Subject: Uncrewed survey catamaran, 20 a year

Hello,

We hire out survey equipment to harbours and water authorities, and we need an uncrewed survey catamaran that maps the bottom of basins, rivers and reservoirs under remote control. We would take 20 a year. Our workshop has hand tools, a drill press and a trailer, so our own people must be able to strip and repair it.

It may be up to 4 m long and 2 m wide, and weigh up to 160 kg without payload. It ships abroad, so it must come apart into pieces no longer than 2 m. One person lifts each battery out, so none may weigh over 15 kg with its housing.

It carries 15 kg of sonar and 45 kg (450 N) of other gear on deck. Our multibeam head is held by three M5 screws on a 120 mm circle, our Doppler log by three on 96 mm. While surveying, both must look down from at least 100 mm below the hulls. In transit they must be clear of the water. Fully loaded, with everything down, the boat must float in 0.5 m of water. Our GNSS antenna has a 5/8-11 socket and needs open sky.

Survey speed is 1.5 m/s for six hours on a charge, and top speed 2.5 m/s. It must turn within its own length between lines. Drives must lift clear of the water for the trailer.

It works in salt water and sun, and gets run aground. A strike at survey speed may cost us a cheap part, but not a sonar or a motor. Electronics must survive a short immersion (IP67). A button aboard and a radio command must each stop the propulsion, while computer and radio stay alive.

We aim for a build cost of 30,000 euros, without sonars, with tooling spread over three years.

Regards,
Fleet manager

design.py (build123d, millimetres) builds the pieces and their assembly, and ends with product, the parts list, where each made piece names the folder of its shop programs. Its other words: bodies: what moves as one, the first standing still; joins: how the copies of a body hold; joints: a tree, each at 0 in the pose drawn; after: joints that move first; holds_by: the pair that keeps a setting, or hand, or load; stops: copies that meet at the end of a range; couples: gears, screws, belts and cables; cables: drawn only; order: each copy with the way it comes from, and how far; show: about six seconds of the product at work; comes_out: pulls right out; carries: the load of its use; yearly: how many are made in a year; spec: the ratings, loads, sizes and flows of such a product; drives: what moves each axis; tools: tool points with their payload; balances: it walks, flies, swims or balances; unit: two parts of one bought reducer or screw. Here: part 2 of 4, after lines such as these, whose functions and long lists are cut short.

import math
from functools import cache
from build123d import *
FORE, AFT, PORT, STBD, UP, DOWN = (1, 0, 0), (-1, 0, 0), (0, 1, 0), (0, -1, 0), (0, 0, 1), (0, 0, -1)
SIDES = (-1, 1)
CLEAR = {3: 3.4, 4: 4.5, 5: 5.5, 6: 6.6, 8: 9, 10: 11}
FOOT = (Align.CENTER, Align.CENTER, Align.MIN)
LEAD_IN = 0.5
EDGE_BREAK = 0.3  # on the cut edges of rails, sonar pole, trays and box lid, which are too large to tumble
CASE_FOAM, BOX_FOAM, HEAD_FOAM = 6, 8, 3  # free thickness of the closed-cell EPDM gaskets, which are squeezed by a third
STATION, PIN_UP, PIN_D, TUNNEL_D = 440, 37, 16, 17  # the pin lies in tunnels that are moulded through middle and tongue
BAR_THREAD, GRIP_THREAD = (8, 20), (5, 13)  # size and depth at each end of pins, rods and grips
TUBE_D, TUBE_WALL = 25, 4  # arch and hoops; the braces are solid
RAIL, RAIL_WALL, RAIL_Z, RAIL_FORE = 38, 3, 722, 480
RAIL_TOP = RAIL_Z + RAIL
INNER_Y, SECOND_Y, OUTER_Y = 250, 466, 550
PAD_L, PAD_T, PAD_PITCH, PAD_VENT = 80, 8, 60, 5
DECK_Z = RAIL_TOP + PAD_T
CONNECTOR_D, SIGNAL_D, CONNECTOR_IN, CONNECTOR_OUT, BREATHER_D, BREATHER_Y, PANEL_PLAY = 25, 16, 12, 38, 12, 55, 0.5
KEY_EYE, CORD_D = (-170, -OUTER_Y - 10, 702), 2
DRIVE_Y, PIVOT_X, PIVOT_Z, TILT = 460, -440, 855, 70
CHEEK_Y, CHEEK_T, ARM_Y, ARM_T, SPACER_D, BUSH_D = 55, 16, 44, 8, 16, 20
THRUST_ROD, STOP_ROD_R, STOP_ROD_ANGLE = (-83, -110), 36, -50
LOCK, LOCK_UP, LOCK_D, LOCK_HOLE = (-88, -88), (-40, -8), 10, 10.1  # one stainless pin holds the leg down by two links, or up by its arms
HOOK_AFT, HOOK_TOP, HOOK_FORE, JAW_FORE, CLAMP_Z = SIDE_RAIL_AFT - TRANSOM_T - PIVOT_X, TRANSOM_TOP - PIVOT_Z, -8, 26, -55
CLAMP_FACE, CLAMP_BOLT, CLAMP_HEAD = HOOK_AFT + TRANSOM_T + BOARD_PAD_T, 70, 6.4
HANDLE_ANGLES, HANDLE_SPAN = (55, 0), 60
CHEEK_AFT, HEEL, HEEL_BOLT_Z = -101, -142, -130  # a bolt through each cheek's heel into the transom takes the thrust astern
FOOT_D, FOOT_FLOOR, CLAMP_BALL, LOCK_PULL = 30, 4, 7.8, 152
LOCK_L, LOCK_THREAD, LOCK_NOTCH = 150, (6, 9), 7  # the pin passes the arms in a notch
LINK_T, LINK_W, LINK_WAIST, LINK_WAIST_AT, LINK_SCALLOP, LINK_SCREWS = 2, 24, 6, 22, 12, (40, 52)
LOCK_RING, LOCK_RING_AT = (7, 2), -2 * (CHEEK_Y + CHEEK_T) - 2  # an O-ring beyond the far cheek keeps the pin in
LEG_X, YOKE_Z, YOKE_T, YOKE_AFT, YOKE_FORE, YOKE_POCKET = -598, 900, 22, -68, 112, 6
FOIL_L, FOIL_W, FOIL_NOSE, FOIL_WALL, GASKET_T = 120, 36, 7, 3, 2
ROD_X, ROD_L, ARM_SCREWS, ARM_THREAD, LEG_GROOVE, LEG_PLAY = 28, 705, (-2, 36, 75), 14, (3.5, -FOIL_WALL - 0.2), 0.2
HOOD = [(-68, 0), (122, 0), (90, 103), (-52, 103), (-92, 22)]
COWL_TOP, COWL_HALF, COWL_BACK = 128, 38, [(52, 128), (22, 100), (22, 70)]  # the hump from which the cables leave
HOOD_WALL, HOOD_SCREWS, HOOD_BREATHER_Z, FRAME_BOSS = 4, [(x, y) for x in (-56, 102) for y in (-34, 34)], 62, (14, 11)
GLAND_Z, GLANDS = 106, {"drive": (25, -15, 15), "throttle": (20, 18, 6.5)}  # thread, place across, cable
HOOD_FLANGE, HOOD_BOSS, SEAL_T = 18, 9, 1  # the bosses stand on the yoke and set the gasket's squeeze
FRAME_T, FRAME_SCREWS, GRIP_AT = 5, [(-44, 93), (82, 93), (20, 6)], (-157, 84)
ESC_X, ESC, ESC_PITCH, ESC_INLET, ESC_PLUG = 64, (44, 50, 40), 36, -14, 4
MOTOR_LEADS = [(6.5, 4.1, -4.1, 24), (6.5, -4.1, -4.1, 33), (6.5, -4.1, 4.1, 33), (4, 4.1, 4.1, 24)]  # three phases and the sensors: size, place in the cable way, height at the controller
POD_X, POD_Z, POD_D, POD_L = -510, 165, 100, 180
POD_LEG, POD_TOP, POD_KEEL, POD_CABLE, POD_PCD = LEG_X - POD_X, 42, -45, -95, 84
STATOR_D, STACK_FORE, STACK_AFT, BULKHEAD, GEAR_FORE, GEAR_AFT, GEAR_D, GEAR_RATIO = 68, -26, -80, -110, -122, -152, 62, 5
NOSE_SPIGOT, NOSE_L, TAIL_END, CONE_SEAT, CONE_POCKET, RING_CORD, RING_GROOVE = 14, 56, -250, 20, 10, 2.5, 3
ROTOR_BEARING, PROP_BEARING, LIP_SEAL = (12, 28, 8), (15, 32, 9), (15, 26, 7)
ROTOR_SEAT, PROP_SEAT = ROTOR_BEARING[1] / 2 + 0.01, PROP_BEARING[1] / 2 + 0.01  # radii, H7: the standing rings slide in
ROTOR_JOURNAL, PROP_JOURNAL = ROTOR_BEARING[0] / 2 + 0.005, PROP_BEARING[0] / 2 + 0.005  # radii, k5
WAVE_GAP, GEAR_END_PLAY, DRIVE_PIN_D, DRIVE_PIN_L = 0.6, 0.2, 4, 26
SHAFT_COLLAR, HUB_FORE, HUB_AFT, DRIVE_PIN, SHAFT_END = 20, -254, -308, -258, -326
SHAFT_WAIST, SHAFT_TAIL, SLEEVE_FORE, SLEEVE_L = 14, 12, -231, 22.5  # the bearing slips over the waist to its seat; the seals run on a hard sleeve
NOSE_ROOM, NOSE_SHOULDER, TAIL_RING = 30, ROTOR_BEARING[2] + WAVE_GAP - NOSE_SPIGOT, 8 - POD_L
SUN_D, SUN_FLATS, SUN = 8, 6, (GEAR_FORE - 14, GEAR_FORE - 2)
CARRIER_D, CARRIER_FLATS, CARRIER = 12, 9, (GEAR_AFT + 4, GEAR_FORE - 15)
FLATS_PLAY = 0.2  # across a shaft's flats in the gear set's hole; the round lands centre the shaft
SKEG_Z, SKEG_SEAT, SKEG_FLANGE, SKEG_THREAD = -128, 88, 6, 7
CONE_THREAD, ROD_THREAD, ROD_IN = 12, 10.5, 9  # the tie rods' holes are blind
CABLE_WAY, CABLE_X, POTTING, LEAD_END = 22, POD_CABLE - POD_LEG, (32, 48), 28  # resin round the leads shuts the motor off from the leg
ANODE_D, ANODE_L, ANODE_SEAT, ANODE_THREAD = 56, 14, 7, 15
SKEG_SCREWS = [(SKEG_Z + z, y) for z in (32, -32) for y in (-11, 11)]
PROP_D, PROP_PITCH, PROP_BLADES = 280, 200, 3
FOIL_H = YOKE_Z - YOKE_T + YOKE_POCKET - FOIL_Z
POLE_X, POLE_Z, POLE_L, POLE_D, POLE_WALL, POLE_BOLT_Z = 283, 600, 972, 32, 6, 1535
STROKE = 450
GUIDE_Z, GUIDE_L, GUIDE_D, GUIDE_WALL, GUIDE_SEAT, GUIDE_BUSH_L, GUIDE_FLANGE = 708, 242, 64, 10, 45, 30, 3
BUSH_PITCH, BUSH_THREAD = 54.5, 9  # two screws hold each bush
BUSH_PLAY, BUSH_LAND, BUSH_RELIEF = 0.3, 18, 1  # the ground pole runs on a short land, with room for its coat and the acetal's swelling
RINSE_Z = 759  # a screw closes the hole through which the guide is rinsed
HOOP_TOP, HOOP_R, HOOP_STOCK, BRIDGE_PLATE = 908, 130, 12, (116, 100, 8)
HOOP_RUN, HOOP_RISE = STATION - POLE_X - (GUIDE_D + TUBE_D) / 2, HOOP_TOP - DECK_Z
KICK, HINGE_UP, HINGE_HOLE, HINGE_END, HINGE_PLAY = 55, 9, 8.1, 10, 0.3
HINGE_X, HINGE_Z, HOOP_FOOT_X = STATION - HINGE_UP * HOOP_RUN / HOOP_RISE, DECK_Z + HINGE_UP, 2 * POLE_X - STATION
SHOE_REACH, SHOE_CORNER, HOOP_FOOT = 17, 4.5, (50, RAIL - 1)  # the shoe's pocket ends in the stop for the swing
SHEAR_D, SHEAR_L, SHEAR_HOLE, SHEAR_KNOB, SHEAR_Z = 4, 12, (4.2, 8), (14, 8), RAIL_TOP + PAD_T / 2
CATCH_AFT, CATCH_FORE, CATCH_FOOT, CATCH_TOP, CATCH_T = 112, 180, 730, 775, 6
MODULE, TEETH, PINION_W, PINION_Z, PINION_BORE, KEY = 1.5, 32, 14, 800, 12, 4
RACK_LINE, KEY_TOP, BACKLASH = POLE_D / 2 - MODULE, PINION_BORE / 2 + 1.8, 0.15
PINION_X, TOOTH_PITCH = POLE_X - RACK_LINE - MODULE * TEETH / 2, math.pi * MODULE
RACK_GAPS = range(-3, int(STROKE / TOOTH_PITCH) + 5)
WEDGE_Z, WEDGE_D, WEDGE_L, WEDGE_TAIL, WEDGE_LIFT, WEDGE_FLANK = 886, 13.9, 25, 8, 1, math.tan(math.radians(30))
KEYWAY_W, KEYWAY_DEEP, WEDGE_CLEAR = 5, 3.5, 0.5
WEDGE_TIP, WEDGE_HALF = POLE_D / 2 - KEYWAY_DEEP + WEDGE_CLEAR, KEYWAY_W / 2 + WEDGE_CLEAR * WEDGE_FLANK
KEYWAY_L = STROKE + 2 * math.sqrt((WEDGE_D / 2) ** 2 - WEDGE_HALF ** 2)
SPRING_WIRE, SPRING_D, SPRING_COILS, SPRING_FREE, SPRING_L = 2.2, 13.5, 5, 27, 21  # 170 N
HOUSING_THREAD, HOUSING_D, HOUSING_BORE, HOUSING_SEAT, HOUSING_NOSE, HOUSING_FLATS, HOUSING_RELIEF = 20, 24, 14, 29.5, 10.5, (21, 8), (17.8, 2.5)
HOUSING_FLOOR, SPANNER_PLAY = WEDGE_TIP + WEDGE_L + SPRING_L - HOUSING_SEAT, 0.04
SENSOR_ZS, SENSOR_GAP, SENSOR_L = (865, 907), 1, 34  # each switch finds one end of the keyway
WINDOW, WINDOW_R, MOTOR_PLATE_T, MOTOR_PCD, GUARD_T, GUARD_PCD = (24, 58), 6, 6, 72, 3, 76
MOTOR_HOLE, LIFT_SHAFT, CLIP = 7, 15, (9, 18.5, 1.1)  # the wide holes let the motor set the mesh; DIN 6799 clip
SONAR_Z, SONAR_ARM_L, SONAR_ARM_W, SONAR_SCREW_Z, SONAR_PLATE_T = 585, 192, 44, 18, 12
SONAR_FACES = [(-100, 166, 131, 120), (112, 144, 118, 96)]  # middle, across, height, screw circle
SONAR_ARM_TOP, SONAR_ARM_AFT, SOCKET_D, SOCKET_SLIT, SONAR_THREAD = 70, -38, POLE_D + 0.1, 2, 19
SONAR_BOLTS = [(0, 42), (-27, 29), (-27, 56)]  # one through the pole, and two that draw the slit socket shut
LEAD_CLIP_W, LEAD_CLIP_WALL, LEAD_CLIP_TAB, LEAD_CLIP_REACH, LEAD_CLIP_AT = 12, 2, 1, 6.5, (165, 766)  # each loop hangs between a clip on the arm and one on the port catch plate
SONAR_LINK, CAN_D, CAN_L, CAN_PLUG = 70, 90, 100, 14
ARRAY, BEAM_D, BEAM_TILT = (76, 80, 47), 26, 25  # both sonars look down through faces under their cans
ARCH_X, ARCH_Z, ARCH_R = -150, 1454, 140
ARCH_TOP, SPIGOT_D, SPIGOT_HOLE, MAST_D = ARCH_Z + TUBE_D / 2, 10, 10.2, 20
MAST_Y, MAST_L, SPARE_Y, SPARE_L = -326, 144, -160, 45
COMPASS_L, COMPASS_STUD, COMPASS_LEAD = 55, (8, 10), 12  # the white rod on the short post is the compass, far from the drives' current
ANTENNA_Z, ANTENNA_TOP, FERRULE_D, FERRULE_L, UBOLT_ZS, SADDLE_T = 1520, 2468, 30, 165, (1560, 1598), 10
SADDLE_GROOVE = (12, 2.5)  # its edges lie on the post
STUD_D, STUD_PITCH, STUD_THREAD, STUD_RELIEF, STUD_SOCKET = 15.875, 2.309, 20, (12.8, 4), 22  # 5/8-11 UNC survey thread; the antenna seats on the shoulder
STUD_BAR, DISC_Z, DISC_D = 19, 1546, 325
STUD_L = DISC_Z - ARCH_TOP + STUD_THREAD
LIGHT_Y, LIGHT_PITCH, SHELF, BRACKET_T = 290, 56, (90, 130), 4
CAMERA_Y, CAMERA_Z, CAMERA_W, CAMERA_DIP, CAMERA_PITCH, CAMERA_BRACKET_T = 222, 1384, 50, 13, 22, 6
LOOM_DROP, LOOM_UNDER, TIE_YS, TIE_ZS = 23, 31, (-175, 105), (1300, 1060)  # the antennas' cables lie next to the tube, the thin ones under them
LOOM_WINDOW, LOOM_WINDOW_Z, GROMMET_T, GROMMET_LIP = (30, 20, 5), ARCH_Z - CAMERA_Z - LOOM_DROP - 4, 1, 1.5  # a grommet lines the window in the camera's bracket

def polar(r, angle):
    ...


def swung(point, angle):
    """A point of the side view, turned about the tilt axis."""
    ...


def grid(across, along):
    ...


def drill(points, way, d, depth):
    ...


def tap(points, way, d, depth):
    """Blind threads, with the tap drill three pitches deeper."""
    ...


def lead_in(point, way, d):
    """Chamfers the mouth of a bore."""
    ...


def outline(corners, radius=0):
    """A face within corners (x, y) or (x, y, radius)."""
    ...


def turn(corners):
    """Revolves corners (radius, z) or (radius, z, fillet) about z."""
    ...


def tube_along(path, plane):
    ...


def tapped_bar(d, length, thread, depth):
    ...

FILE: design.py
def make_lanyard():
    half, top = (RAIL + CORD_D) / 2 + 0.4, RAIL_TOP - KEY_EYE[2] + CORD_D / 2
    with BuildPart() as lanyard:
        with BuildLine(Plane.YZ):
            FilletPolyline((-half, 0), (half, 0), (half, top), (-half, top), radius=1.5, close=True)
        with BuildSketch(Plane.XZ):
            Circle(CORD_D / 2)
        sweep()
    return lanyard.part


def make_switch_key():
    with BuildPart() as key:
        with BuildSketch():
            add(outline([(-15, 8), (15, 8), (15, -26), (7, -36), (7, -62), (-7, -62), (-7, -36), (-15, -26)], 4))
            Circle(CORD_D / 2 + 0.2, mode=Mode.SUBTRACT)
        extrude(amount=4, both=True)
    return key.part


# Clamp bracket

STOP_ROD = polar(STOP_ROD_R, STOP_ROD_ANGLE)
LINK = Pos(LOCK) * Rot(0, 0, math.degrees(math.atan2(LOCK[1], LOCK[0])) - 90)  # a link lies the way that the leg swings


def make_clamp_cheek():
    with BuildPart() as cheek:
        with BuildSketch():
            add(outline([(CHEEK_AFT, HEEL, 4), (HOOK_AFT, HEEL, 3), (HOOK_AFT, HOOK_TOP), (HOOK_FORE, HOOK_TOP, 6), (HOOK_FORE, -72, 3), (JAW_FORE, -72, 3), (JAW_FORE, -44, 6),
                         (38, -38, 6), (38, -12, 12), (16, 20, 30), (-8, 48, 12), (-34, 48, 10), (-46, 18, 10), (CHEEK_AFT, 12, 12)]))
            with Locations((HOOK_AFT, HOOK_TOP)):
                Circle(5, mode=Mode.SUBTRACT)
        extrude(amount=CHEEK_T)
        drill([(x, y, 0) for x, y in ((0, 0), THRUST_ROD, STOP_ROD)], UP, 8.2, CHEEK_T)
        drill([(x, y, 0) for x, y in (LOCK, swung(LOCK_UP, TILT))], UP, LOCK_HOLE, CHEEK_T)
        drill([(JAW_FORE, CLAMP_Z, CHEEK_T / 2)], AFT, 10, JAW_FORE - HOOK_FORE)
        drill([(CHEEK_AFT, HEEL_BOLT_Z, CHEEK_T / 2)], FORE, CLEAR[8], HOOK_AFT - CHEEK_AFT)
    return cheek.part


def make_bracket_rod():
    return tapped_bar(SPACER_D, 2 * CHEEK_Y, *BAR_THREAD)


def make_clamp_foot():
    middle = FOOT_FLOOR + CLAMP_BALL / 2
    with BuildPart() as foot:
        turn([(0, 0), (FOOT_D / 2, 0), (FOOT_D / 2, 2), (5.2, 5), (5.2, middle + 2.6), (3.9, middle + 2.6), (3.5, middle + 1.9), (0, middle + 1.9)])
        with Locations((0, 0, middle)):
            Sphere(CLAMP_BALL / 2, mode=Mode.SUBTRACT)
    return foot.part


def make_clamp_handle():
    tip = HANDLE_SPAN / 2
    with BuildPart() as handle:
        with BuildSketch(Plane.XZ):
            add(outline([(-tip, 6), (-14, 0), (14, 0), (tip, 6), (tip, 20), (-tip, 20)], 3))
        extrude(amount=6, both=True)
        Cylinder(13, 20, align=FOOT)
        with BuildSketch():
            RegularPolygon(8.15, 6, major_radius=False)
        extrude(amount=CLAMP_HEAD, mode=Mode.SUBTRACT)
    return handle.part


def make_swivel_arm():
    angle, tail, top = STOP_ROD_ANGLE + TILT, THRUST_ROD[0] - SPACER_D / 2, YOKE_Z - PIVOT_Z - 1
    finger = [swung(corner, -angle) for corner in ((-4, 21), (46, 21), (46, SPACER_D / 2), (17, SPACER_D / 2))]
    with BuildPart() as arm:
        with BuildSketch():
            add(outline([(-174, top, 4), (-76, top, 10), (*finger[0], 10), (*finger[1], 3), (*finger[2], 3), (*finger[3], 2), (21, -4, 10), (8, -20, 10), (-62, -22, 10),
                         (tail, -30, 8), (tail, -122, 4), (tail - 22, -122, 6), (-138, -52, 16), (-132, 6, 16), (-174, 22, 6)]))
            with Locations(LOCK):
                Circle(LOCK_NOTCH, mode=Mode.SUBTRACT)
        extrude(amount=ARM_T)
        drill([(0, 0, 0)], UP, BUSH_D, ARM_T)
        drill([(*LOCK_UP, 0)], UP, LOCK_D + 0.8, ARM_T)
        drill([(LINK * Pos(x, 0)).position for x in LINK_SCREWS], UP, 5, ARM_T)
        drill([(LEG_X + x - PIVOT_X, YOKE_Z - YOKE_T / 2 - PIVOT_Z, 0) for x in ARM_SCREWS], UP, CLEAR[8], ARM_T)
    return arm.part


def make_break_link():
    half, end = LINK_W / 2, LINK_SCREWS[1] + 8
    with BuildPart() as link:
        with BuildSketch():
            add(outline([(0, -half), (end, -half, 8), (end, half, 8), (0, half)]))
            Circle(half)
            with Locations(*[(LINK_WAIST_AT, s * (LINK_WAIST / 2 + LINK_SCALLOP)) for s in SIDES]):
                Circle(LINK_SCALLOP, mode=Mode.SUBTRACT)
        extrude(amount=LINK_T)
        drill([(0, 0, 0)], UP, LOCK_HOLE, LINK_T)
        drill([(x, 0, 0) for x in LINK_SCREWS], UP, CLEAR[5], LINK_T)
    return link.part


def make_pivot_bush():
    bore, seat, flange = SPACER_D / 2 + 0.12, BUSH_D / 2 + 0.04, CHEEK_Y - ARM_Y - ARM_T - 0.5
    with BuildPart() as bush:
        turn([(bore, flange), (14, flange), (14, 0), (seat, 0), (seat, 0.5 - ARM_T), (seat - 0.5, -ARM_T), (bore, -ARM_T)])
    return bush.part


def ring_seat():
    """Both sides of the groove for the lock pin's O-ring."""
    return LOCK_RING_AT + 1.25, LOCK_RING_AT - 1.25


def make_lock_pin():
    r, floor, (near, far) = LOCK_D / 2, LOCK_RING[0] / 2, ring_seat()
    with BuildPart() as pin:
        turn([(0, 0), (r, 0), (r, near), (floor, near), (floor, far), (r, far), (r, 1 - LOCK_L), (r - 1, -LOCK_L), (0, -LOCK_L)])
        tap([(0, 0, 0)], DOWN, *LOCK_THREAD)
    return pin.part


def make_lock_knob():
    r = LOCK_THREAD[0] / 2
    with BuildPart() as knob:
        turn([(0, 20), (12, 20, 3), (12, 13), (7, 9), (7, 3), (10, 3), (10, 0), (r, 0), (r, -7), (0, -7)])
    return knob.part


# Leg and head

def foil(grow=0):
    """The leg's streamlined section of four arcs, larger all round by grow."""
    centre = FOIL_L / 2 - FOIL_NOSE
    side = (centre ** 2 + (FOIL_W / 2) ** 2 - FOIL_NOSE ** 2) / (FOIL_W - 2 * FOIL_NOSE)
    x, y = polar(FOIL_NOSE + grow, math.degrees(math.atan2(side - FOIL_W / 2, centre)))
    with BuildSketch(mode=Mode.PRIVATE) as section:
        with BuildLine():
            for s in SIDES:
                ThreePointArc((centre + x, s * y), (0, s * (FOIL_W / 2 + grow)), (-centre - x, s * y))
                ThreePointArc((s * (centre + x), y), (s * (FOIL_L / 2 + grow), 0), (s * (centre + x), -y))
        make_face()
    face = section.sketch.face()
    return face if face.normal_at().Z > 0 else -face


def make_outboard_leg():
    with BuildPart() as leg:
        with BuildSketch():
            add(foil())
            add(foil(-FOIL_WALL), mode=Mode.SUBTRACT)
        extrude(amount=FOIL_H)
    return leg.part


def make_yoke():
    with BuildPart() as yoke:
        with Locations(((YOKE_AFT + YOKE_FORE) / 2, 0, -YOKE_T)):
            Box(YOKE_FORE - YOKE_AFT, 2 * ARM_Y, YOKE_T, align=FOOT)
        fillet(yoke.edges().filter_by(Axis.Z), 6)
        with BuildSketch(Plane.XY.offset(-YOKE_T)):
            add(foil(LEG_PLAY))
        extrude(amount=YOKE_POCKET, mode=Mode.SUBTRACT)
        drill([(CABLE_X, 0, 0)], DOWN, CABLE_WAY, YOKE_T)
        drill([(s * ROD_X, 0, 0) for s in SIDES], DOWN, CLEAR[6], YOKE_T)
        drill([*((x, y, 0) for x, y in HOOD_SCREWS), *((ESC_X + 10, s * ESC_PITCH / 2, 0) for s in SIDES)], DOWN, CLEAR[4], YOKE_T)
        for s in SIDES:
            tap([(x, s * ARM_Y, -YOKE_T / 2) for x in ARM_SCREWS], (0, -s, 0), 8, ARM_THREAD)
    return yoke.part


def hood_wall(k, z, y=0):
    """A plane on the hood's sloping side that begins at its k-th corner."""
    (x0, z0), (x1, z1) = HOOD[k:k + 2]
    return Plane((x0 + (x1 - x0) * (z - z0) / (z1 - z0), y, z), x_dir=PORT, z_dir=(z1 - z0, 0, x0 - x1))


def gland_seat(lead):
    return hood_wall(1, GLAND_Z, GLANDS[lead][1])


def breather_seat():
    return hood_wall(3, HOOD_BREATHER_Z)


def hood_mouth():
    return outline([(-44, -33), (90, -33), (90, 33), (-44, 33)], 6)


def make_head_hood():
    cowl = [*((hood_wall(1, z).origin.X, z) for z in (COWL_BACK[-1][1], COWL_TOP)), *COWL_BACK]
    with BuildPart() as hood:
        for corners, half in ((HOOD, ARM_Y), (cowl, COWL_HALF)):
            with BuildSketch(Plane.XZ):
                add(outline([(*corner, 0 if corner[1] == 0 else 6) for corner in corners]))
            extrude(amount=half, both=True)
        with BuildSketch(Plane.XY.offset(HOOD[2][1])):
            with Locations((18, 0)):
                RectangleRounded(128, 72, 8)
        extrude(amount=3)
        for corners, half in ((HOOD, ARM_Y), (cowl, COWL_HALF)):
            with BuildSketch(Plane.XZ):
                add(outline(corners))
                offset(amount=-HOOD_WALL)
                Rectangle(400, 2 * HOOD_FLANGE, mode=Mode.SUBTRACT)
            extrude(amount=half - HOOD_WALL, both=True, mode=Mode.SUBTRACT)
        extrude(hood_mouth(), HOOD_FLANGE + 1, mode=Mode.SUBTRACT)
        with Locations(*[(x, s * (ARM_Y - FRAME_BOSS[1] / 2 - 0.5), z) for x, z in FRAME_SCREWS[:2] for s in SIDES]):
            Box(FRAME_BOSS[0], FRAME_BOSS[1] - 1, FRAME_BOSS[0])
        with Locations(*[(x, y, -GASKET_T) for x, y in HOOD_SCREWS]):
            Cylinder(HOOD_BOSS / 2, GASKET_T, align=FOOT)
        drill([(x, y, -GASKET_T) for x, y in HOOD_SCREWS], UP, 3.3, 17.5)
        for s in SIDES:
            drill([(x, s * ARM_Y, z) for x, z in FRAME_SCREWS], (0, -s, 0), 2.8, 9)
        for seat, d in [*((gland_seat(lead), GLANDS[lead][0]) for lead in GLANDS), (breather_seat(), BREATHER_D)]:
            drill([seat.origin], -seat.z_dir, d + PANEL_PLAY, HOOD_WALL + 1)
    return hood.part


def make_head_gasket():
    with BuildPart() as gasket:
        with BuildSketch():
            with Locations(((YOKE_AFT + YOKE_FORE) / 2, 0)):
                RectangleRounded(YOKE_FORE - YOKE_AFT, 2 * ARM_Y, 6)
            add(hood_mouth(), mode=Mode.SUBTRACT)
        extrude(amount=HEAD_FOAM)
        drill([(x, y, 0) for x, y in HOOD_SCREWS], UP, HOOD_BOSS + 0.5, HEAD_FOAM)
    return gasket.part


def make_head_frame():
    with BuildPart() as frame:
        with BuildSketch():
            add(outline([(-163, 100, 6), (-172, 74, 8), (-70, 0, 8), (121, 0, 4), (90, 100, 6)]))
            add(outline([(-48, 86), (79, 86), (102, 13), (-65, 13), (-79, 23)], 3), mode=Mode.SUBTRACT)
            add(outline([(-146, 88), (-151, 74), (-91, 31), (-62, 88)], 3), mode=Mode.SUBTRACT)
        extrude(amount=FRAME_T)
        drill([(x, z, 0) for x, z in FRAME_SCREWS], UP, 4, FRAME_T)
        drill([(*GRIP_AT, 0)], UP, CLEAR[5], FRAME_T)
    return frame.part


def make_head_grip():
    return tapped_bar(SPACER_D, 2 * ARM_Y, *GRIP_THREAD)


def make_speed_controller():
    with BuildPart() as controller:
        Box(*ESC, align=FOOT)
        fillet(controller.edges().filter_by(Axis.Z), 4)
        for _, y, d in GLANDS.values():
            with Locations((ESC_INLET, y, ESC[2])):
                Cylinder(d / 2 + 0.25, ESC_PLUG, align=FOOT)
        with Locations((-(ESC[0] + ESC_PLUG) / 2, 0, 19)):
            Box(ESC_PLUG, 20, 19, align=FOOT)
        drill([(10, s * ESC_PITCH / 2, 0) for s in SIDES], UP, 4, 10)
    return controller.part


# Motor pod

def cone_screws(z):
    return [(*polar(POD_PCD / 2, angle), z) for angle in range(45, 360, 90)]


def screw_pockets(z, deep):
    with BuildSketch(Plane.XY.offset(z)) as pockets:
        with PolarLocations(POD_PCD / 2 + CONE_POCKET, 4, 45):
            SlotCenterToCenter(2 * CONE_POCKET, CONE_POCKET)
    extrude(pockets.sketch, deep, mode=Mode.SUBTRACT)


def ring_groove(r, z):
    """Corners of an O-ring groove that is centred at z, toward +z."""
    return [(r, z - RING_GROOVE / 2), (r - 0.8 * RING_CORD, z - RING_GROOVE / 2), (r - 0.8 * RING_CORD, z + RING_GROOVE / 2), (r, z + RING_GROOVE / 2)]


def make_pod_housing():
    r, seat = POD_D / 2, BULKHEAD - ROTOR_BEARING[2]
    with BuildPart() as housing:
        turn([(r, 0), (r, -POD_L), (GEAR_D / 2 + 1, -POD_L), (GEAR_D / 2, 2 - POD_L), (GEAR_D / 2, GEAR_FORE), (12, GEAR_FORE), (12, seat), (ROTOR_SEAT, seat),
              (ROTOR_SEAT, BULKHEAD - 0.5), (ROTOR_SEAT + 0.5, BULKHEAD), (32, BULKHEAD), (32, STACK_AFT), (STATOR_D / 2, STACK_AFT), (STATOR_D / 2, -2), (STATOR_D / 2 + 1, 0)])
        with BuildSketch(Plane((POD_TOP, 0, POD_LEG), x_dir=UP, z_dir=FORE)):
            add(foil(LEG_GROOVE[0]))
            add(foil(LEG_GROOVE[1]), mode=Mode.SUBTRACT)
        extrude(amount=r - POD_TOP, mode=Mode.SUBTRACT)
        with Locations((POD_KEEL - 5, 0, SKEG_Z)):
            Box(10, 60, SKEG_SEAT, mode=Mode.SUBTRACT)
        drill([(r, 0, POD_CABLE)], AFT, CABLE_WAY, r - LEAD_END)
        tap([(r, 0, POD_LEG + s * ROD_X) for s in SIDES], AFT, 6, ROD_THREAD)
        tap([(POD_KEEL, y, z) for z, y in SKEG_SCREWS], FORE, 4, SKEG_THREAD)
        tap(cone_screws(0), DOWN, 4, CONE_THREAD)
        tap(cone_screws(-POD_L), UP, 4, CONE_THREAD)
    return housing.part


def make_pod_nose():
    r, spigot, seat = POD_D / 2, STATOR_D / 2 - 0.03, ROTOR_SEAT
    with BuildPart() as nose:
        turn([(0, NOSE_L), (ANODE_D / 2, NOSE_L), (r, 28, 50), (r, 0), (spigot, 0), *ring_groove(spigot, -NOSE_SPIGOT / 2)[::-1], (spigot, 1 - NOSE_SPIGOT), (spigot - 1, -NOSE_SPIGOT),
              (seat + 0.5, -NOSE_SPIGOT), (seat, 0.5 - NOSE_SPIGOT), (seat, NOSE_SHOULDER), (10, NOSE_SHOULDER), (10, NOSE_ROOM), (0, NOSE_ROOM)])
        drill(cone_screws(0), UP, CLEAR[4], CONE_SEAT)
        screw_pockets(CONE_SEAT, NOSE_L)
        tap([(0, 0, NOSE_L)], DOWN, 6, ANODE_THREAD)
    return nose.part


def make_anode():
    with BuildPart() as anode:
        turn([(CLEAR[6] / 2, 0), (ANODE_D / 2, 0), (17, ANODE_L, 12), (5.5, ANODE_L), (5.5, ANODE_SEAT), (CLEAR[6] / 2, ANODE_SEAT)])
    return anode.part


def make_cable_potting():
    with BuildPart() as potting:
        Cylinder(CABLE_WAY / 2, POTTING[1] - POTTING[0], align=FOOT)
        for d, x, y, _ in MOTOR_LEADS:
            drill([(x, y, 0)], UP, d + 0.1, POTTING[1])
    return potting.part


def make_pod_tail():
    r, spigot, seat, lip = POD_D / 2, GEAR_D / 2 - 0.03, PROP_SEAT, LIP_SEAL[1] / 2
    shoulder, seals = GEAR_AFT - 2 * PROP_BEARING[2] - SHAFT_COLLAR, TAIL_END + 2 * LIP_SEAL[2]
    with BuildPart() as tail:
        turn([(seat + 0.5, GEAR_AFT), (spigot - 1, GEAR_AFT), (spigot, GEAR_AFT - 1), *ring_groove(spigot, TAIL_RING)[::-1], (spigot, -POD_L), (r, -POD_L), (r, -POD_L - 22, 50), (25, TAIL_END),
              (lip + 0.5, TAIL_END), (lip, TAIL_END + 1), (lip, seals), (12, seals), (12, shoulder), (seat, shoulder), (seat, GEAR_AFT - 0.5)])
        drill(cone_screws(-POD_L), DOWN, CLEAR[4], CONE_SEAT)
        screw_pockets(-POD_L - CONE_SEAT, TAIL_END + POD_L)
    return tail.part


def drive_flats(across, play, z0, z1):
    """Two flats on a shaft's end, with so much play in a hole or spanner of that width."""
    with BuildSketch(Plane.XY.offset(z0)) as cuts:
        with PolarLocations((across - play) / 2, 2):
            Rectangle(across, 2 * across, align=(Align.MIN, Align.CENTER))
    extrude(cuts.sketch, z1 - z0, mode=Mode.SUBTRACT)


def flatted_hole(d, across, z0, z1):
    with BuildSketch(Plane.XY.offset(z0)) as hole:
        Circle(d / 2)
        Rectangle(across, d, mode=Mode.INTERSECT)
    extrude(hole.sketch, z1 - z0, mode=Mode.SUBTRACT)


def make_rotor_shaft():
    journal, front = ROTOR_JOURNAL, ROTOR_BEARING[2] - NOSE_SPIGOT
    with BuildPart() as shaft:
        turn([(0, front), (journal - 0.5, front), (journal, front - 0.5), (journal, -NOSE_SPIGOT), (7, -NOSE_SPIGOT), (7.48, -NOSE_SPIGOT - 0.5), (7.48, STACK_AFT), (8.5, STACK_AFT), (8.5, BULKHEAD),
              (journal, BULKHEAD), (journal, SUN[1] + 0.5), (journal - 0.5, SUN[1]), (3.99, SUN[1]), (3.99, SUN[0] + 1), (3.5, SUN[0] + 0.5), (0, SUN[0] + 0.5)])
        drive_flats(SUN_FLATS, FLATS_PLAY, *SUN)
    return shaft.part


def make_propeller_shaft():
    journal, collar, tail, neck = PROP_JOURNAL, GEAR_AFT - PROP_BEARING[2], SHAFT_TAIL / 2 - 0.015, HUB_AFT + 1
    seat_end = collar - SHAFT_COLLAR - PROP_BEARING[2]
    with BuildPart() as shaft:
        turn([(0, CARRIER[1] - 1), (5.5, CARRIER[1] - 1), (5.99, CARRIER[1] - 1.5), (5.99, CARRIER[0] - 1), (journal - 0.5, CARRIER[0] - 1), (journal, CARRIER[0] - 1.5), (journal, collar), (9.5, collar),
              (9.5, collar - SHAFT_COLLAR), (journal, collar - SHAFT_COLLAR), (journal, seat_end), (SHAFT_WAIST / 2, seat_end - 2), (SHAFT_WAIST / 2, SLEEVE_FORE), (tail, SLEEVE_FORE),
              (tail, neck + 1), (tail - 0.5, neck), (3.9, neck), (3.9, neck - 3), (5, neck - 3), (5, SHAFT_END + 1.2), (3.8, SHAFT_END), (0, SHAFT_END)])
        drive_flats(CARRIER_FLATS, FLATS_PLAY, CARRIER[0] - 1, CARRIER[1])
        drill([(-journal, 0, DRIVE_PIN)], FORE, DRIVE_PIN_D + 0.1, 2 * journal)
    return shaft.part


def make_seal_sleeve():
    r = LIP_SEAL[0] / 2
    with BuildPart() as sleeve:
        turn([(SHAFT_TAIL / 2, 0), (r, 0), (r, 2 - SLEEVE_L), (r - 0.7, -SLEEVE_L), (SHAFT_TAIL / 2, -SLEEVE_L)])
    return sleeve.part


def make_stator():
    r = STATOR_D / 2 - 0.02
    with BuildPart() as stator:
        turn([(19.6, STACK_FORE), (21, STACK_FORE), (21, STACK_FORE + 8, 3), (31, STACK_FORE + 8, 3), (31, STACK_FORE), (r, STACK_FORE), (r, STACK_AFT), (31, STACK_AFT),
              (31, STACK_AFT - 8, 3), (21, STACK_AFT - 8, 3), (21, STACK_AFT), (19.6, STACK_AFT)])
        with Locations((LEAD_END - 3, 0, POD_CABLE + 2)):
            Box(6, 18, 22)
    return stator.part


def make_rotor():
    with BuildPart() as rotor:
        turn([(7.5, STACK_FORE), (19, STACK_FORE), (19, STACK_AFT), (7.5, STACK_AFT)])
    return rotor.part


def make_gear_ring():
    end = GEAR_AFT + GEAR_END_PLAY
    with BuildPart() as ring:
        turn([(26, GEAR_FORE), (GEAR_D / 2 - 0.02, GEAR_FORE), (GEAR_D / 2 - 0.02, end), (13, end), (13, end + 3), (26, end + 3)])
    return ring.part


def make_gear_sun():
    with BuildPart() as sun:
        turn([(0, SUN[0]), (6.5, SUN[0]), (6.5, SUN[1]), (0, SUN[1])])
        flatted_hole(SUN_D, SUN_FLATS, *SUN)
    return sun.part

def make_gear_carrier():
    with BuildPart() as carrier:
        turn([(0, CARRIER[0]), (25, CARRIER[0]), (25, CARRIER[1]), (0, CARRIER[1])])
        with Locations((0, 0, CARRIER[1])), PolarLocations(16.25, 3):
            Cylinder(9.5, SUN[1] - CARRIER[1], align=FOOT)
        flatted_hole(CARRIER_D, CARRIER_FLATS, *CARRIER)
    return carrier.part


def make_skeg():
    deep = POD_Z + POD_KEEL
    with BuildPart() as skeg:
        with BuildSketch():
            with Locations((0, SKEG_Z)):
                RectangleRounded(32, SKEG_SEAT - 2, 6)
        extrude(amount=SKEG_FLANGE)
        for z, middle, chord, thick in ((SKEG_FLANGE, SKEG_Z, SKEG_SEAT - 4, 11), (deep, -175, 40, 5)):
            with BuildSketch(Plane.XY.offset(z)):
                with Locations((0, middle)):
                    Ellipse(thick / 2, chord / 2)
        loft()
        drill([(y, z, 0) for z, y in SKEG_SCREWS], UP, CLEAR[4], SKEG_FLANGE)
    return skeg.part


def blade_section(chord, thick):
    """A cambered foil with a round nose at +x and a thin tail."""
    with BuildSketch(mode=Mode.PRIVATE) as section:
        with BuildLine():
            for s, rises in ((1, (0.5, 0.75, 0.55)), (-1, (0.24, 0.25, 0.12))):
                Spline((chord / 2, 0), *((x * chord, s * rise * thick) for x, rise in zip((0.38, 0.12, -0.2), rises)), (-chord / 2, s * 0.3))
            Line((-chord / 2, -0.3), (-chord / 2, 0.3))
        make_face()
    return section.sketch


def make_propeller():
    middle, tip = (HUB_FORE + HUB_AFT) / 2, PROP_D / 2
    with BuildPart() as blade:
        for r, chord, thick in ((12, 36, 11), (40, 52, 10), (70, 66, 7), (100, 64, 5), (125, 44, 3.5), (tip - 1, 16, 2.5)):
            with BuildSketch(Plane.YZ.offset(r)):
                with Locations((0, middle)):
                    add(blade_section(chord, thick), rotation=math.degrees(math.atan2(PROP_PITCH, 2 * math.pi * r)))
        loft()
    with BuildPart() as propeller:
        turn([(0, HUB_FORE), (25, HUB_FORE), (23, middle - 8, 80), (16, HUB_AFT), (0, HUB_AFT)])
        with PolarLocations(0, PROP_BLADES):
            add(blade.part)
        drill([(0, 0, HUB_FORE)], DOWN, SHAFT_TAIL + 0.2, HUB_FORE - HUB_AFT)
        with Locations((0, 0, DRIVE_PIN - DRIVE_PIN_D / 2)):
            Box(DRIVE_PIN_L + 1, DRIVE_PIN_D + 0.3, 10, align=FOOT, mode=Mode.SUBTRACT)
    return propeller.part


# Sonar lift

def hoop_corners(stock=0):
    """Feet and corners of a hoop that leans aft, with stock under the feet."""
    top = Vector(-HOOP_RUN, 0, HOOP_RISE)
    return [Vector(0, y, 0) + point for y, point in ((-INNER_Y, top.normalized() * -stock), (-INNER_Y, top), (INNER_Y, top), (INNER_Y, top.normalized() * -stock))]


def make_bridge_hoop():
    corners = hoop_corners(HOOP_STOCK)
    with BuildPart() as hoop:
        with BuildLine() as path:
            FilletPolyline(corners, radius=HOOP_R)
        tube_along(path.line, Plane(corners[0], z_dir=corners[1] - corners[0]))
        split(bisect_by=Plane.XY)
    return hoop.part


def hinge_hoop_corners():
    """The fore hoop's legs end square, a little beyond the hinge."""
    return hoop_corners(HINGE_END - HINGE_UP * math.hypot(HOOP_RUN, HOOP_RISE) / HOOP_RISE)


def make_hinge_hoop():
    corners = hinge_hoop_corners()
    with BuildPart() as hoop:
        with BuildLine() as path:
            FilletPolyline(corners, radius=HOOP_R)
        tube_along(path.line, Plane(corners[0], z_dir=corners[1] - corners[0]))
        drill([(HINGE_X - STATION, -INNER_Y - TUBE_D / 2, HINGE_UP)], PORT, HINGE_HOLE, 2 * INNER_Y + TUBE_D)
    return hoop.part


def shoe_pocket():
    """In plan, from the hinge."""
    return RectangleRounded(2 * SHOE_REACH, TUBE_D + 2 * HINGE_PLAY, SHOE_CORNER, mode=Mode.PRIVATE)


def shoe_top():
    """Over the hinge: the edge that the hoop's leg meets at the end of the swing."""
    leg = math.atan2(HOOP_RISE, -HOOP_RUN) - math.radians(KICK)
    return (SHOE_REACH * math.sin(leg) - TUBE_D / 2) / math.cos(leg)


def shoe_outline():
    """In the side view, from the hinge."""
    aft, fore = (STATION - HINGE_X + s * PAD_L / 2 for s in SIDES)
    foot, top, hump_aft, hump_fore = RAIL_TOP - HINGE_Z, shoe_top(), -12, SHOE_REACH + 8
    return outline([(aft, foot), (fore, foot), (fore, -HINGE_UP), (hump_fore, -HINGE_UP, 6), (hump_fore, top, 4), (hump_aft, top, 12), (hump_aft, -HINGE_UP, 6), (aft, -HINGE_UP)])


def make_hinge_shoe():
    middle, foot, top = STATION - HINGE_X, RAIL_TOP - HINGE_Z, shoe_top()
    with BuildPart() as shoe:
        with BuildSketch():
            add(shoe_outline())
            Circle(HINGE_HOLE / 2, mode=Mode.SUBTRACT)
        extrude(amount=RAIL)
        with BuildSketch(Plane((0, top, RAIL / 2), x_dir=FORE, z_dir=PORT)):
            add(shoe_pocket())
        extrude(amount=foot - top, mode=Mode.SUBTRACT)
        drill([(middle + s * PAD_PITCH / 2, foot, RAIL / 2) for s in SIDES], PORT, 6, PAD_T + 2)
    return shoe.part


def make_hoop_foot():
    with BuildPart() as foot:
        Box(*HOOP_FOOT, PAD_T, align=FOOT)
        drill([(0, 0, 0)], UP, PAD_VENT, PAD_T)
        drill([(0, -HOOP_FOOT[1] / 2, PAD_T / 2)], PORT, *SHEAR_HOLE)
    return foot.part


def make_catch_plate():
    """In the side view, from the shear screw."""
    aft, fore, foot, top = CATCH_AFT - HOOP_FOOT_X, CATCH_FORE - HOOP_FOOT_X, CATCH_FOOT - SHEAR_Z, CATCH_TOP - SHEAR_Z
    with BuildPart() as plate:
        with BuildSketch():
            add(outline([(aft, foot), (fore, foot), (fore, top), (aft, top)], 5))
        extrude(amount=CATCH_T)
        drill([(0, 0, 0)], UP, SHEAR_D, CATCH_T)
        drill([(LEAD_CLIP_AT[0] - HOOP_FOOT_X, LEAD_CLIP_AT[1] - SHEAR_Z, 0)], UP, 6, CATCH_T)
    return plate.part


def make_shear_screw():
    with BuildPart() as screw:
        turn([(0, SHEAR_KNOB[1]), (SHEAR_KNOB[0] / 2, SHEAR_KNOB[1], 1), (SHEAR_KNOB[0] / 2, 4), (4, 4), (4, 0), (SHEAR_D / 2, 0), (SHEAR_D / 2, -SHEAR_L), (0, -SHEAR_L)])
    return screw.part


def lead_clip_eye(d):
    """Where a clip holds its cable, which runs along y."""
    return LEAD_CLIP_REACH + LEAD_CLIP_WALL + d / 2, LEAD_CLIP_WALL + d / 2


def make_lead_clip(d):
    out, up = lead_clip_eye(d)
    with BuildPart() as clip:
        with BuildSketch():
            Circle(LEAD_CLIP_W / 2)
            Rectangle(out, LEAD_CLIP_W, align=(Align.MIN, Align.CENTER))
            Circle(3.2, mode=Mode.SUBTRACT)
        extrude(amount=LEAD_CLIP_TAB)
        with BuildSketch(Plane.XZ):
            with Locations((out, up)):
                Circle(up)
                Circle(d / 2, mode=Mode.SUBTRACT)
        extrude(amount=LEAD_CLIP_W / 2, both=True)
    return clip.part


def make_bridge_plate():
    with BuildPart() as plate:
        with BuildSketch():
            RectangleRounded(*BRIDGE_PLATE[:2], 12)
            Circle(GUIDE_D / 2 + 0.2, mode=Mode.SUBTRACT)
        extrude(amount=BRIDGE_PLATE[2])
    return plate.part


def bush_screws(z):
    return [(s * BUSH_PITCH / 2, 0, z) for s in SIDES]


def make_pole_guide():
    r = GUIDE_D / 2
    with BuildPart() as guide:
        Cylinder(r, GUIDE_L, align=FOOT)
        drill([(0, 0, 0)], UP, GUIDE_D - 2 * GUIDE_WALL, GUIDE_L)
        for mouth, way in (((0, 0, 0), UP), ((0, 0, GUIDE_L), DOWN)):
            drill([mouth], way, GUIDE_SEAT, GUIDE_BUSH_L + 1)
            lead_in(mouth, way, GUIDE_SEAT)
            tap(bush_screws(mouth[2]), way, 4, BUSH_THREAD)
        with BuildSketch(Plane((0, 0, PINION_Z - GUIDE_Z), x_dir=STBD, z_dir=AFT)):
            RectangleRounded(*WINDOW, WINDOW_R)
        extrude(amount=r, mode=Mode.SUBTRACT)
        drill([(0, -r, WEDGE_Z - GUIDE_Z)], PORT, HOUSING_THREAD, GUIDE_D)
        for s in SIDES:
            drill([(0, s * r, WEDGE_Z - GUIDE_Z)], (0, -s, 0), HOUSING_D + 1, r - HOUSING_SEAT)
        drill([(0, 0, RINSE_Z - GUIDE_Z)], FORE, 6, r)
        drill([(0, 0, z - GUIDE_Z) for z in SENSOR_ZS], PORT, 8, r)
    return guide.part


def make_guide_bush():
    bore, seat, land = (POLE_D + BUSH_PLAY) / 2, GUIDE_SEAT / 2 - 0.03, GUIDE_FLANGE - 1 - BUSH_LAND
    with BuildPart() as bush:
        turn([(bore + 1, GUIDE_FLANGE), (GUIDE_D / 2, GUIDE_FLANGE), (GUIDE_D / 2, 0), (seat, 0), (seat, 1 - GUIDE_BUSH_L), (seat - 0.5, -GUIDE_BUSH_L),
              (bore + BUSH_RELIEF, -GUIDE_BUSH_L), (bore + BUSH_RELIEF, land - 2 * BUSH_RELIEF), (bore, land), (bore, GUIDE_FLANGE - 1)])
        drill(bush_screws(0), UP, CLEAR[4], GUIDE_FLANGE)
    return bush.part


def motor_screws():
    return [polar(MOTOR_PCD / 2, angle) for angle in (90, 180, 270)]


def guard_screws():
    return [polar(GUARD_PCD / 2, angle) for angle in (135, 225)]


def make_motor_plate():
    with BuildPart() as plate:
        with BuildSketch():
            with Locations((2, 0)):
                RectangleRounded(100, 96, 8)
            Circle(10, mode=Mode.SUBTRACT)
        extrude(amount=MOTOR_PLATE_T)
        drill([(x, y, 0) for x, y in motor_screws()], UP, MOTOR_HOLE, MOTOR_PLATE_T)
        drill([(x, y, 0) for x, y in guard_screws()], UP, 4, MOTOR_PLATE_T)
    return plate.part


def make_lift_motor():
    with BuildPart() as motor:
        with BuildSketch():
            RectangleRounded(88, 88, 18)
        extrude(amount=-40)
        with Locations(Plane((-30, 16, -26), z_dir=AFT)):
            Cylinder(24, 105, align=FOOT)
        drill([(0, 0, 0)], DOWN, LIFT_SHAFT + 0.1, 24)
        drill([(x, y, 0) for x, y in motor_screws()], DOWN, 5, 10)
    return motor.part


def make_lift_shaft():
    shoulder = GUIDE_D / 2 + MOTOR_PLATE_T - PINION_W / 2
    groove, r = shoulder + PINION_W, PINION_BORE / 2 - 0.01
    with BuildPart() as shaft:
        turn([(0, -24), (LIFT_SHAFT / 2, -24), (LIFT_SHAFT / 2, shoulder), (r, shoulder), (r, groove), (CLIP[0] / 2, groove), (CLIP[0] / 2, groove + CLIP[2] + 0.05), (r, groove + CLIP[2] + 0.05),
              (r, groove + 3.5), (r - 0.5, groove + 4), (0, groove + 4)])
        with Locations((KEY_TOP - 0.3 - KEY / 2, 0, shoulder + PINION_W / 2)):
            Box(KEY, KEY - 0.04, PINION_W - 2)
    return shaft.part


def make_lift_pinion():
    pitch = MODULE * TEETH / 2
    base, root, tip = pitch * math.cos(math.radians(20)), pitch - 1.25 * MODULE, pitch + MODULE
    involute = lambda r: math.degrees(math.tan(math.acos(base / r)) - math.acos(base / r))
    half = lambda r: 90 / TEETH - math.degrees(BACKLASH / 2 / pitch) + involute(pitch) - involute(r)
    radii = [base + (tip - base) * k / 4 for k in range(5)]
    with BuildPart() as pinion:
        with BuildSketch():
            with BuildLine():
                for k in range(TEETH):
                    a, b = 360 * k / TEETH, 360 * (k + 1) / TEETH
                    for s in SIDES:
                        Line(polar(root, a + s * half(base)), polar(base, a + s * half(base)))
                        Spline([polar(r, a + s * half(r)) for r in radii])
                    ThreePointArc(*[polar(tip, a + s * half(tip)) for s in (-1, 0, 1)])
                    ThreePointArc(polar(root, a + half(base)), polar(root, (a + b) / 2), polar(root, b - half(base)))
            make_face()
            Circle(PINION_BORE / 2, mode=Mode.SUBTRACT)
            Rectangle(KEY_TOP, KEY, align=(Align.MIN, Align.CENTER), mode=Mode.SUBTRACT)
        extrude(amount=PINION_W)
    return pinion.part


def make_pinion_guard():
    inside, deep = MODULE * (TEETH / 2 + 1) + 1.5, GUIDE_D / 2 + 18
    with BuildPart() as guard:
        turn([(inside, 0), (inside + 2.5, 0), (inside + 2.5, deep, 2), (0, deep), (0, deep - 2.5), (inside, deep - 2.5)])
        split(bisect_by=Plane.YZ.offset(6), keep=Keep.BOTTOM)
        with BuildSketch():
            for x, y in guard_screws():
                SlotCenterPoint((0.85 * x, 0.85 * y), (x, y), 12)
            Circle(inside, mode=Mode.SUBTRACT)
        extrude(amount=GUARD_T)
        drill([(x, y, 0) for x, y in guard_screws()], UP, CLEAR[4], GUARD_T)
    return guard.part


def pole_holes():
    return [(0, -POLE_D / 2, z - POLE_Z) for z in (POLE_BOLT_Z, SONAR_Z + SONAR_BOLTS[0][1])]


def make_sonar_pole():
    flank, gap = math.tan(math.radians(20)), TOOTH_PITCH / 4 + BACKLASH / 2
    root, crest = -RACK_LINE + 1.25 * MODULE, -POLE_D / 2 - 1
    tooth_gap = [(x, s * (gap - (x + RACK_LINE) * flank)) for x, s in ((root, -1), (root, 1), (crest, 1), (crest, -1))]
    with BuildPart() as pole:
        with BuildSketch():
            Circle(POLE_D / 2)
            Circle(POLE_D / 2 - POLE_WALL, mode=Mode.SUBTRACT)
        extrude(amount=POLE_L)
        chamfer(pole.faces().filter_by(Plane.XY).edges(), EDGE_BREAK)
        with BuildSketch(Plane.XZ):
            with Locations(*[(0, PINION_Z - POLE_Z + k * TOOTH_PITCH) for k in RACK_GAPS]):
                add(outline(tooth_gap))
        extrude(amount=POLE_D / 2, both=True, mode=Mode.SUBTRACT)
        for s in SIDES:
            for out in (0, KEYWAY_DEEP + 1):
                with BuildSketch(Plane((0, s * (POLE_D / 2 - KEYWAY_DEEP + out), WEDGE_Z - POLE_Z + STROKE / 2), x_dir=UP, z_dir=PORT)):
                    SlotCenterToCenter(KEYWAY_L, KEYWAY_W + 2 * out * WEDGE_FLANK)
            loft(ruled=True, mode=Mode.SUBTRACT)
        drill(pole_holes(), PORT, CLEAR[6], POLE_D)
    return pole.part


def make_pole_cap():
    r = POLE_D / 2 - POLE_WALL + 0.02
    with BuildPart() as cap:
        turn([(0, 3), (POLE_D / 2, 3, 2), (POLE_D / 2, 0), (r, 0), (r, -11), (r - 1, -12), (0, -12)])
    return cap.part


def make_guide_wedge():
    r, end = WEDGE_D / 2, WEDGE_L + SPRING_L - WEDGE_LIFT
    with BuildPart() as wedge:
        turn([(0, 0), (r, 0), (r, WEDGE_L), (WEDGE_TAIL / 2, WEDGE_L), (WEDGE_TAIL / 2, end - 1), (WEDGE_TAIL / 2 - 1, end), (0, end)])
        with BuildSketch(Plane.XZ):
            for s in SIDES:
                add(outline([(s * WEDGE_HALF, 0), (s * WEDGE_D, 0), (s * WEDGE_D, (WEDGE_D - WEDGE_HALF) / WEDGE_FLANK)]))
        extrude(amount=r, both=True, mode=Mode.SUBTRACT)
    return wedge.part


def make_wedge_spring():
    return make_ring(SPRING_D - 2 * SPRING_WIRE, SPRING_D, SPRING_L)


def make_wedge_housing():
    r, neck, bore, end = HOUSING_THREAD / 2, HOUSING_RELIEF[0] / 2, HOUSING_BORE / 2, HOUSING_FLOOR + 4
    with BuildPart() as housing:
        turn([(0, end), (HOUSING_D / 2, end), (HOUSING_D / 2, 0), (neck, 0), (neck, -HOUSING_RELIEF[1]), (r, -HOUSING_RELIEF[1]), (r, 1 - HOUSING_NOSE), (r - 1, -HOUSING_NOSE),
              (bore + LEAD_IN, -HOUSING_NOSE), (bore, LEAD_IN - HOUSING_NOSE), (bore, HOUSING_FLOOR), (0, HOUSING_FLOOR)])
        drive_flats(HOUSING_FLATS[0], SPANNER_PLAY, end - HOUSING_FLATS[1], end)
    return housing.part


def make_limit_switch():
    with BuildPart() as switch:
        turn([(0, 0), (3, 0), (3, -4), (4, -4), (4, -SENSOR_L), (0, -SENSOR_L)])
    return switch.part


def make_sonar_arm():
    foot = POLE_Z - SONAR_Z
    with BuildPart() as arm:
        with BuildSketch():
            add(outline([(SONAR_ARM_AFT, foot, 3), (40, foot, 30), (150, -32, 30), (SONAR_ARM_L, -32), (SONAR_ARM_L, 32), (50, SONAR_ARM_TOP, 40), (SONAR_ARM_AFT, SONAR_ARM_TOP, 3)]))
            add(outline([(40, 27), (160, -20), (160, 27), (40, 58)], 11), mode=Mode.SUBTRACT)
        extrude(amount=SONAR_ARM_W)
        drill([(0, foot, SONAR_ARM_W / 2)], PORT, SOCKET_D, SONAR_ARM_TOP)
        lead_in((0, SONAR_ARM_TOP, SONAR_ARM_W / 2), STBD, SOCKET_D)
        with Locations((0, foot, SONAR_ARM_W / 2)):
            Box(-SONAR_ARM_AFT, SONAR_ARM_TOP, SOCKET_SLIT, align=(Align.MAX, Align.MIN, Align.CENTER), mode=Mode.SUBTRACT)
        drill([(x, up, 0) for x, up in SONAR_BOLTS], UP, CLEAR[6], SONAR_ARM_W)
        tap([(SONAR_ARM_L, s * SONAR_SCREW_Z, SONAR_ARM_W / 2) for s in SIDES], AFT, 8, SONAR_THREAD)
    return arm.part


def can_screws(circle):
    return [polar(circle / 2, angle) for angle in (30, 150, 270)]


def make_sonar_plate():
    with BuildPart() as plate:
        with BuildSketch() as shape:
            for y, across, high, _ in SONAR_FACES:
                with BuildSketch(mode=Mode.PRIVATE) as face:
                    Circle(across / 2)
                    Rectangle(across, high, mode=Mode.INTERSECT)
                add(face.sketch.moved(Pos(y, 0)))
            Rectangle(2 * SONAR_FACES[1][0], SONAR_LINK)
            fillet(shape.vertices().filter_by(lambda v: abs(v.Y) > 1), 8)
        extrude(amount=SONAR_PLATE_T)
        drill([(SONAR_FACES[0][0], 0, 0)], UP, 24, SONAR_PLATE_T)
        drill([(y + a, b, 0) for y, _, _, circle in SONAR_FACES for a, b in can_screws(circle)], UP, CLEAR[5], SONAR_PLATE_T)
        drill([(0, s * SONAR_SCREW_Z, 0) for s in SIDES], UP, CLEAR[8], SONAR_PLATE_T)
    return plate.part


def sonar_can(circle):
    with BuildPart() as can:
        turn([(0, 0), (circle / 2 + 5, 0), (circle / 2 + 5, -10), (CAN_D / 2, -10), (CAN_D / 2, -CAN_L, 8), (0, -CAN_L)])
        with Locations(Plane((0, 0, -CAN_L), z_dir=DOWN)):
            Cylinder(9, CAN_PLUG, align=FOOT)
        drill([(x, y, 0) for x, y in can_screws(circle)], DOWN, 5, 10)
    return can.part


def under_can(down):
    """A plane that looks down, so far under the axis of a can."""
    return Plane((0, -down, -CAN_L / 2 - 2), x_dir=UP, z_dir=STBD)


def make_multibeam_head():
    length, width, down = ARRAY
    with BuildPart() as head:
        add(sonar_can(SONAR_FACES[0][3]))
        with BuildSketch(under_can(0)):
            RectangleRounded(length, width, 6)
        extrude(amount=down)
        with BuildSketch(under_can(down)):
            with Locations((-length / 2 + 14, 0)):
                RectangleRounded(20, width - 8, 3)  # the receiving array lies athwart
            with Locations((12, 0)):
                RectangleRounded(length - 32, 20, 3)  # the projector lies fore and aft
        extrude(amount=3)
    return head.part


def make_doppler_log():
    length, _, down = ARRAY
    with BuildPart() as log:
        add(sonar_can(SONAR_FACES[1][3]))
        with BuildSketch(under_can(0)):
            Circle(length / 2)
        extrude(amount=down - 1)
        with Locations(under_can(down)), PolarLocations(21, 4, 45), Locations(Rot(0, BEAM_TILT, 0) * Pos(0, 0, -10)):
            Cylinder(BEAM_D / 2, 15, align=FOOT)
    return log.part


# Arch

def arch_corners():
    return [(0, -SECOND_Y, 0), (0, -SECOND_Y, ARCH_Z - DECK_Z), (0, SECOND_Y, ARCH_Z - DECK_Z), (0, SECOND_Y, 0)]


def arch_holes():
    return [(0, y, ARCH_TOP - DECK_Z + 1) for y in (MAST_Y, SPARE_Y, 0)]


def make_arch():
    with BuildPart() as arch:
        with BuildLine() as path:
            FilletPolyline(arch_corners(), radius=ARCH_R)
        tube_along(path.line, Plane(arch_corners()[0]))
        drill(arch_holes(), DOWN, SPIGOT_HOLE, TUBE_D + 2)
    return arch.part


def arch_post(length):
    with BuildPart() as post:
        turn([(0, length), (MAST_D / 2 - 1, length), (MAST_D / 2, length - 1), (MAST_D / 2, 0), (SPIGOT_D / 2, 0), (SPIGOT_D / 2, 0.5 - TUBE_D), (SPIGOT_D / 2 - 0.5, -TUBE_D), (0, -TUBE_D)])
    return post.part


def make_antenna_post():
    return arch_post(MAST_L)


def make_spare_post():
    with BuildPart() as post:
        add(arch_post(SPARE_L))
        tap([(0, 0, SPARE_L)], DOWN, COMPASS_STUD[0], COMPASS_STUD[1] + 3)
    return post.part


def make_compass():
    r = COMPASS_STUD[0] / 2
    with BuildPart() as compass:
        turn([(0, COMPASS_L), (MAST_D / 2, COMPASS_L, 2), (MAST_D / 2, 0), (r, 0), (r, -COMPASS_STUD[1]), (0, -COMPASS_STUD[1])])
        with Locations(Plane((0, 0, COMPASS_LEAD), z_dir=AFT)):
            Cylinder(4, MAST_D / 2 + 6, align=FOOT)
    return compass.part


def make_disc_stud():
    r, neck, shoulder = STUD_D / 2, STUD_RELIEF[0] / 2, STUD_L - STUD_THREAD
    with BuildPart() as stud:
        turn([(0, STUD_L), (r - 1.6, STUD_L), (r, STUD_L - 1.6), (r, shoulder + STUD_RELIEF[1]), (neck, shoulder + STUD_RELIEF[1]), (neck, shoulder), (STUD_BAR / 2, shoulder),
              (STUD_BAR / 2, 0), (SPIGOT_D / 2, 0), (SPIGOT_D / 2, 0.5 - TUBE_D), (SPIGOT_D / 2 - 0.5, -TUBE_D), (0, -TUBE_D)])
    return stud.part


def make_disc_antenna():
    with BuildPart() as disc:
        turn([(0, 56), (70, 55, 400), (DISC_D / 2, 42, 4), (DISC_D / 2, 33, 4), (76, 25), (0, 25)])
        with Locations((0, -100, 14)):
            Cylinder(6, 15, align=FOOT)
    return disc.part


def make_disc_base():
    with BuildPart() as base:
        turn([(0, 25), (72, 25), (68, 0, 6), (0, 0)])
        drill([(0, 0, 0)], UP, STUD_D, STUD_SOCKET)
    return base.part


def make_radio_antenna():
    top = ANTENNA_TOP - ANTENNA_Z
    with BuildPart() as antenna:
        turn([(0, top), (19, top, 5), (19, top - 24), (17, top - 24), (17, FERRULE_L), (FERRULE_D / 2, FERRULE_L), (FERRULE_D / 2, 0), (10, 0), (10, -14), (0, -14)])
    return antenna.part


def make_u_bolt():
    r = FERRULE_D / 2 + 3
    with BuildPart() as bolt:
        with BuildLine():
            Line((-r, 80), (-r, 0))
            ThreePointArc((-r, 0), (0, -r), (r, 0))
            Line((r, 0), (r, 80))
        with BuildSketch(Plane((-r, 80, 0), z_dir=STBD)):
            Circle(3)
        sweep()
    return bolt.part


def make_antenna_saddle():
    with BuildPart() as saddle:
        with BuildSketch():
            RectangleRounded(FERRULE_D + 28, UBOLT_ZS[1] - UBOLT_ZS[0] + 22, 6)
        extrude(amount=SADDLE_T)
        Box(SADDLE_GROOVE[0], MAST_L, SADDLE_GROOVE[1], align=FOOT, mode=Mode.SUBTRACT)
        drill([(x, y, 0) for x, y in grid(FERRULE_D + 6, UBOLT_ZS[1] - UBOLT_ZS[0])], UP, CLEAR[6], SADDLE_T)
    return saddle.part


def make_light_shelf():
    with BuildPart() as shelf:
        with BuildSketch():
            with Locations((0, (SHELF[0] - SHELF[1]) / 2)):
                RectangleRounded(*SHELF, 20)
        extrude(amount=BRACKET_T)
        drill([(s * LIGHT_PITCH / 2, 0, 0) for s in SIDES], UP, CLEAR[5], BRACKET_T)
    return shelf.part


def make_light_body():
    with BuildPart() as body:
        turn([(0, 0), (38, 0), (38, 24), (42, 26), (42, 32), (35, 36), (35, 108), (0, 108)])
        with PolarLocations(35, 6):
            with Locations((0, 0, 35)):
                Box(4, 5, 64, align=FOOT)
        with PolarLocations(33, 3, 270), Locations(Plane((0, 0, 92), z_dir=FORE)):
            Cylinder(4.5, 4, align=FOOT)
        drill([(s * LIGHT_PITCH / 2, 0, 0) for s in SIDES], UP, 5, 10)
    return body.part


def make_light_lens():
    with BuildPart() as lens:
        turn([(0, 108), (32, 108), (32, 132), (30, 132), (30, 142), (24, 157, 8), (0, 159)])
    return lens.part


def make_light_ring():
    with BuildPart() as ring:
        turn([(30, 132), (35, 132), (35, 138), (32, 142), (30, 142)])
    return ring.part


def camera_screws():
    return [(0, 0), polar(CAMERA_PITCH, -CAMERA_DIP)]


def make_camera_bracket():
    top = ARCH_Z - CAMERA_Z
    with BuildPart() as bracket:
        with BuildSketch():
            add(outline([(-26, top - 2, 2), (26, top - 2, 2), (26, 24, 10), (34, 2, 10), (30, -18, 8), (-26, -14, 8)]))
            with Locations((0, top)):
                Circle(TUBE_D / 2 + 0.1, mode=Mode.SUBTRACT)
            with Locations((0, LOOM_WINDOW_Z)):
                RectangleRounded(*LOOM_WINDOW, mode=Mode.SUBTRACT)
        extrude(amount=CAMERA_BRACKET_T)
        drill([(x, y, 0) for x, y in camera_screws()], UP, CLEAR[4], CAMERA_BRACKET_T)
    return bracket.part


def make_loom_grommet():
    long, high, r = LOOM_WINDOW
    with BuildPart() as grommet:
        with BuildSketch(Plane.XY.offset(-GROMMET_T), Plane.XY.offset(CAMERA_BRACKET_T)):
            RectangleRounded(long + 2 * GROMMET_LIP, high + 2 * GROMMET_LIP, r + GROMMET_LIP)
        extrude(amount=GROMMET_T)
        with BuildSketch():
            RectangleRounded(*LOOM_WINDOW)
        extrude(amount=CAMERA_BRACKET_T)
        with BuildSketch():
            RectangleRounded(long - 2 * GROMMET_T, high - 2 * GROMMET_T, r - GROMMET_T)
        extrude(amount=2 * CAMERA_BRACKET_T, both=True, mode=Mode.SUBTRACT)
    return grommet.part


def make_camera():
    with BuildPart() as camera:
        with BuildSketch(Plane.YZ.offset(-14)):
            RectangleRounded(CAMERA_W, 52, 8)
        extrude(amount=142)
        with BuildSketch(Plane.XZ):
            add(outline([(10, 26), (148, 26), (152, 29), (10, 29)]))
        extrude(amount=CAMERA_W / 2 - 4, both=True)
        with Locations((-4, 0, -42)):
            Cylinder(6, 18, align=FOOT)
        drill([(128, 0, 0)], AFT, 30, 6)
        drill([(x, -CAMERA_W / 2, 0) for x in (0, CAMERA_PITCH)], PORT, 4, 8)
    return camera.part


def make_camera_lens():
    with BuildPart() as lens:
        with Locations(Plane((122, 0, 0), z_dir=FORE)):
            Cylinder(15, 5, align=FOOT)
    return lens.part


def make_cable_tie():
    r = TUBE_D / 2
    with BuildPart() as tie:
        with BuildSketch():
            for out, mode in ((1.2, Mode.ADD), (0, Mode.SUBTRACT)):
                x, low = r + out, -LOOM_UNDER - 3.5 - out
                add(outline([(-x, low, 3 + out), (x, low, 3 + out), (x, 0), (-x, 0)]), mode=mode)
                Circle(x, mode=mode)
        extrude(amount=4, both=True)
    return tie.part
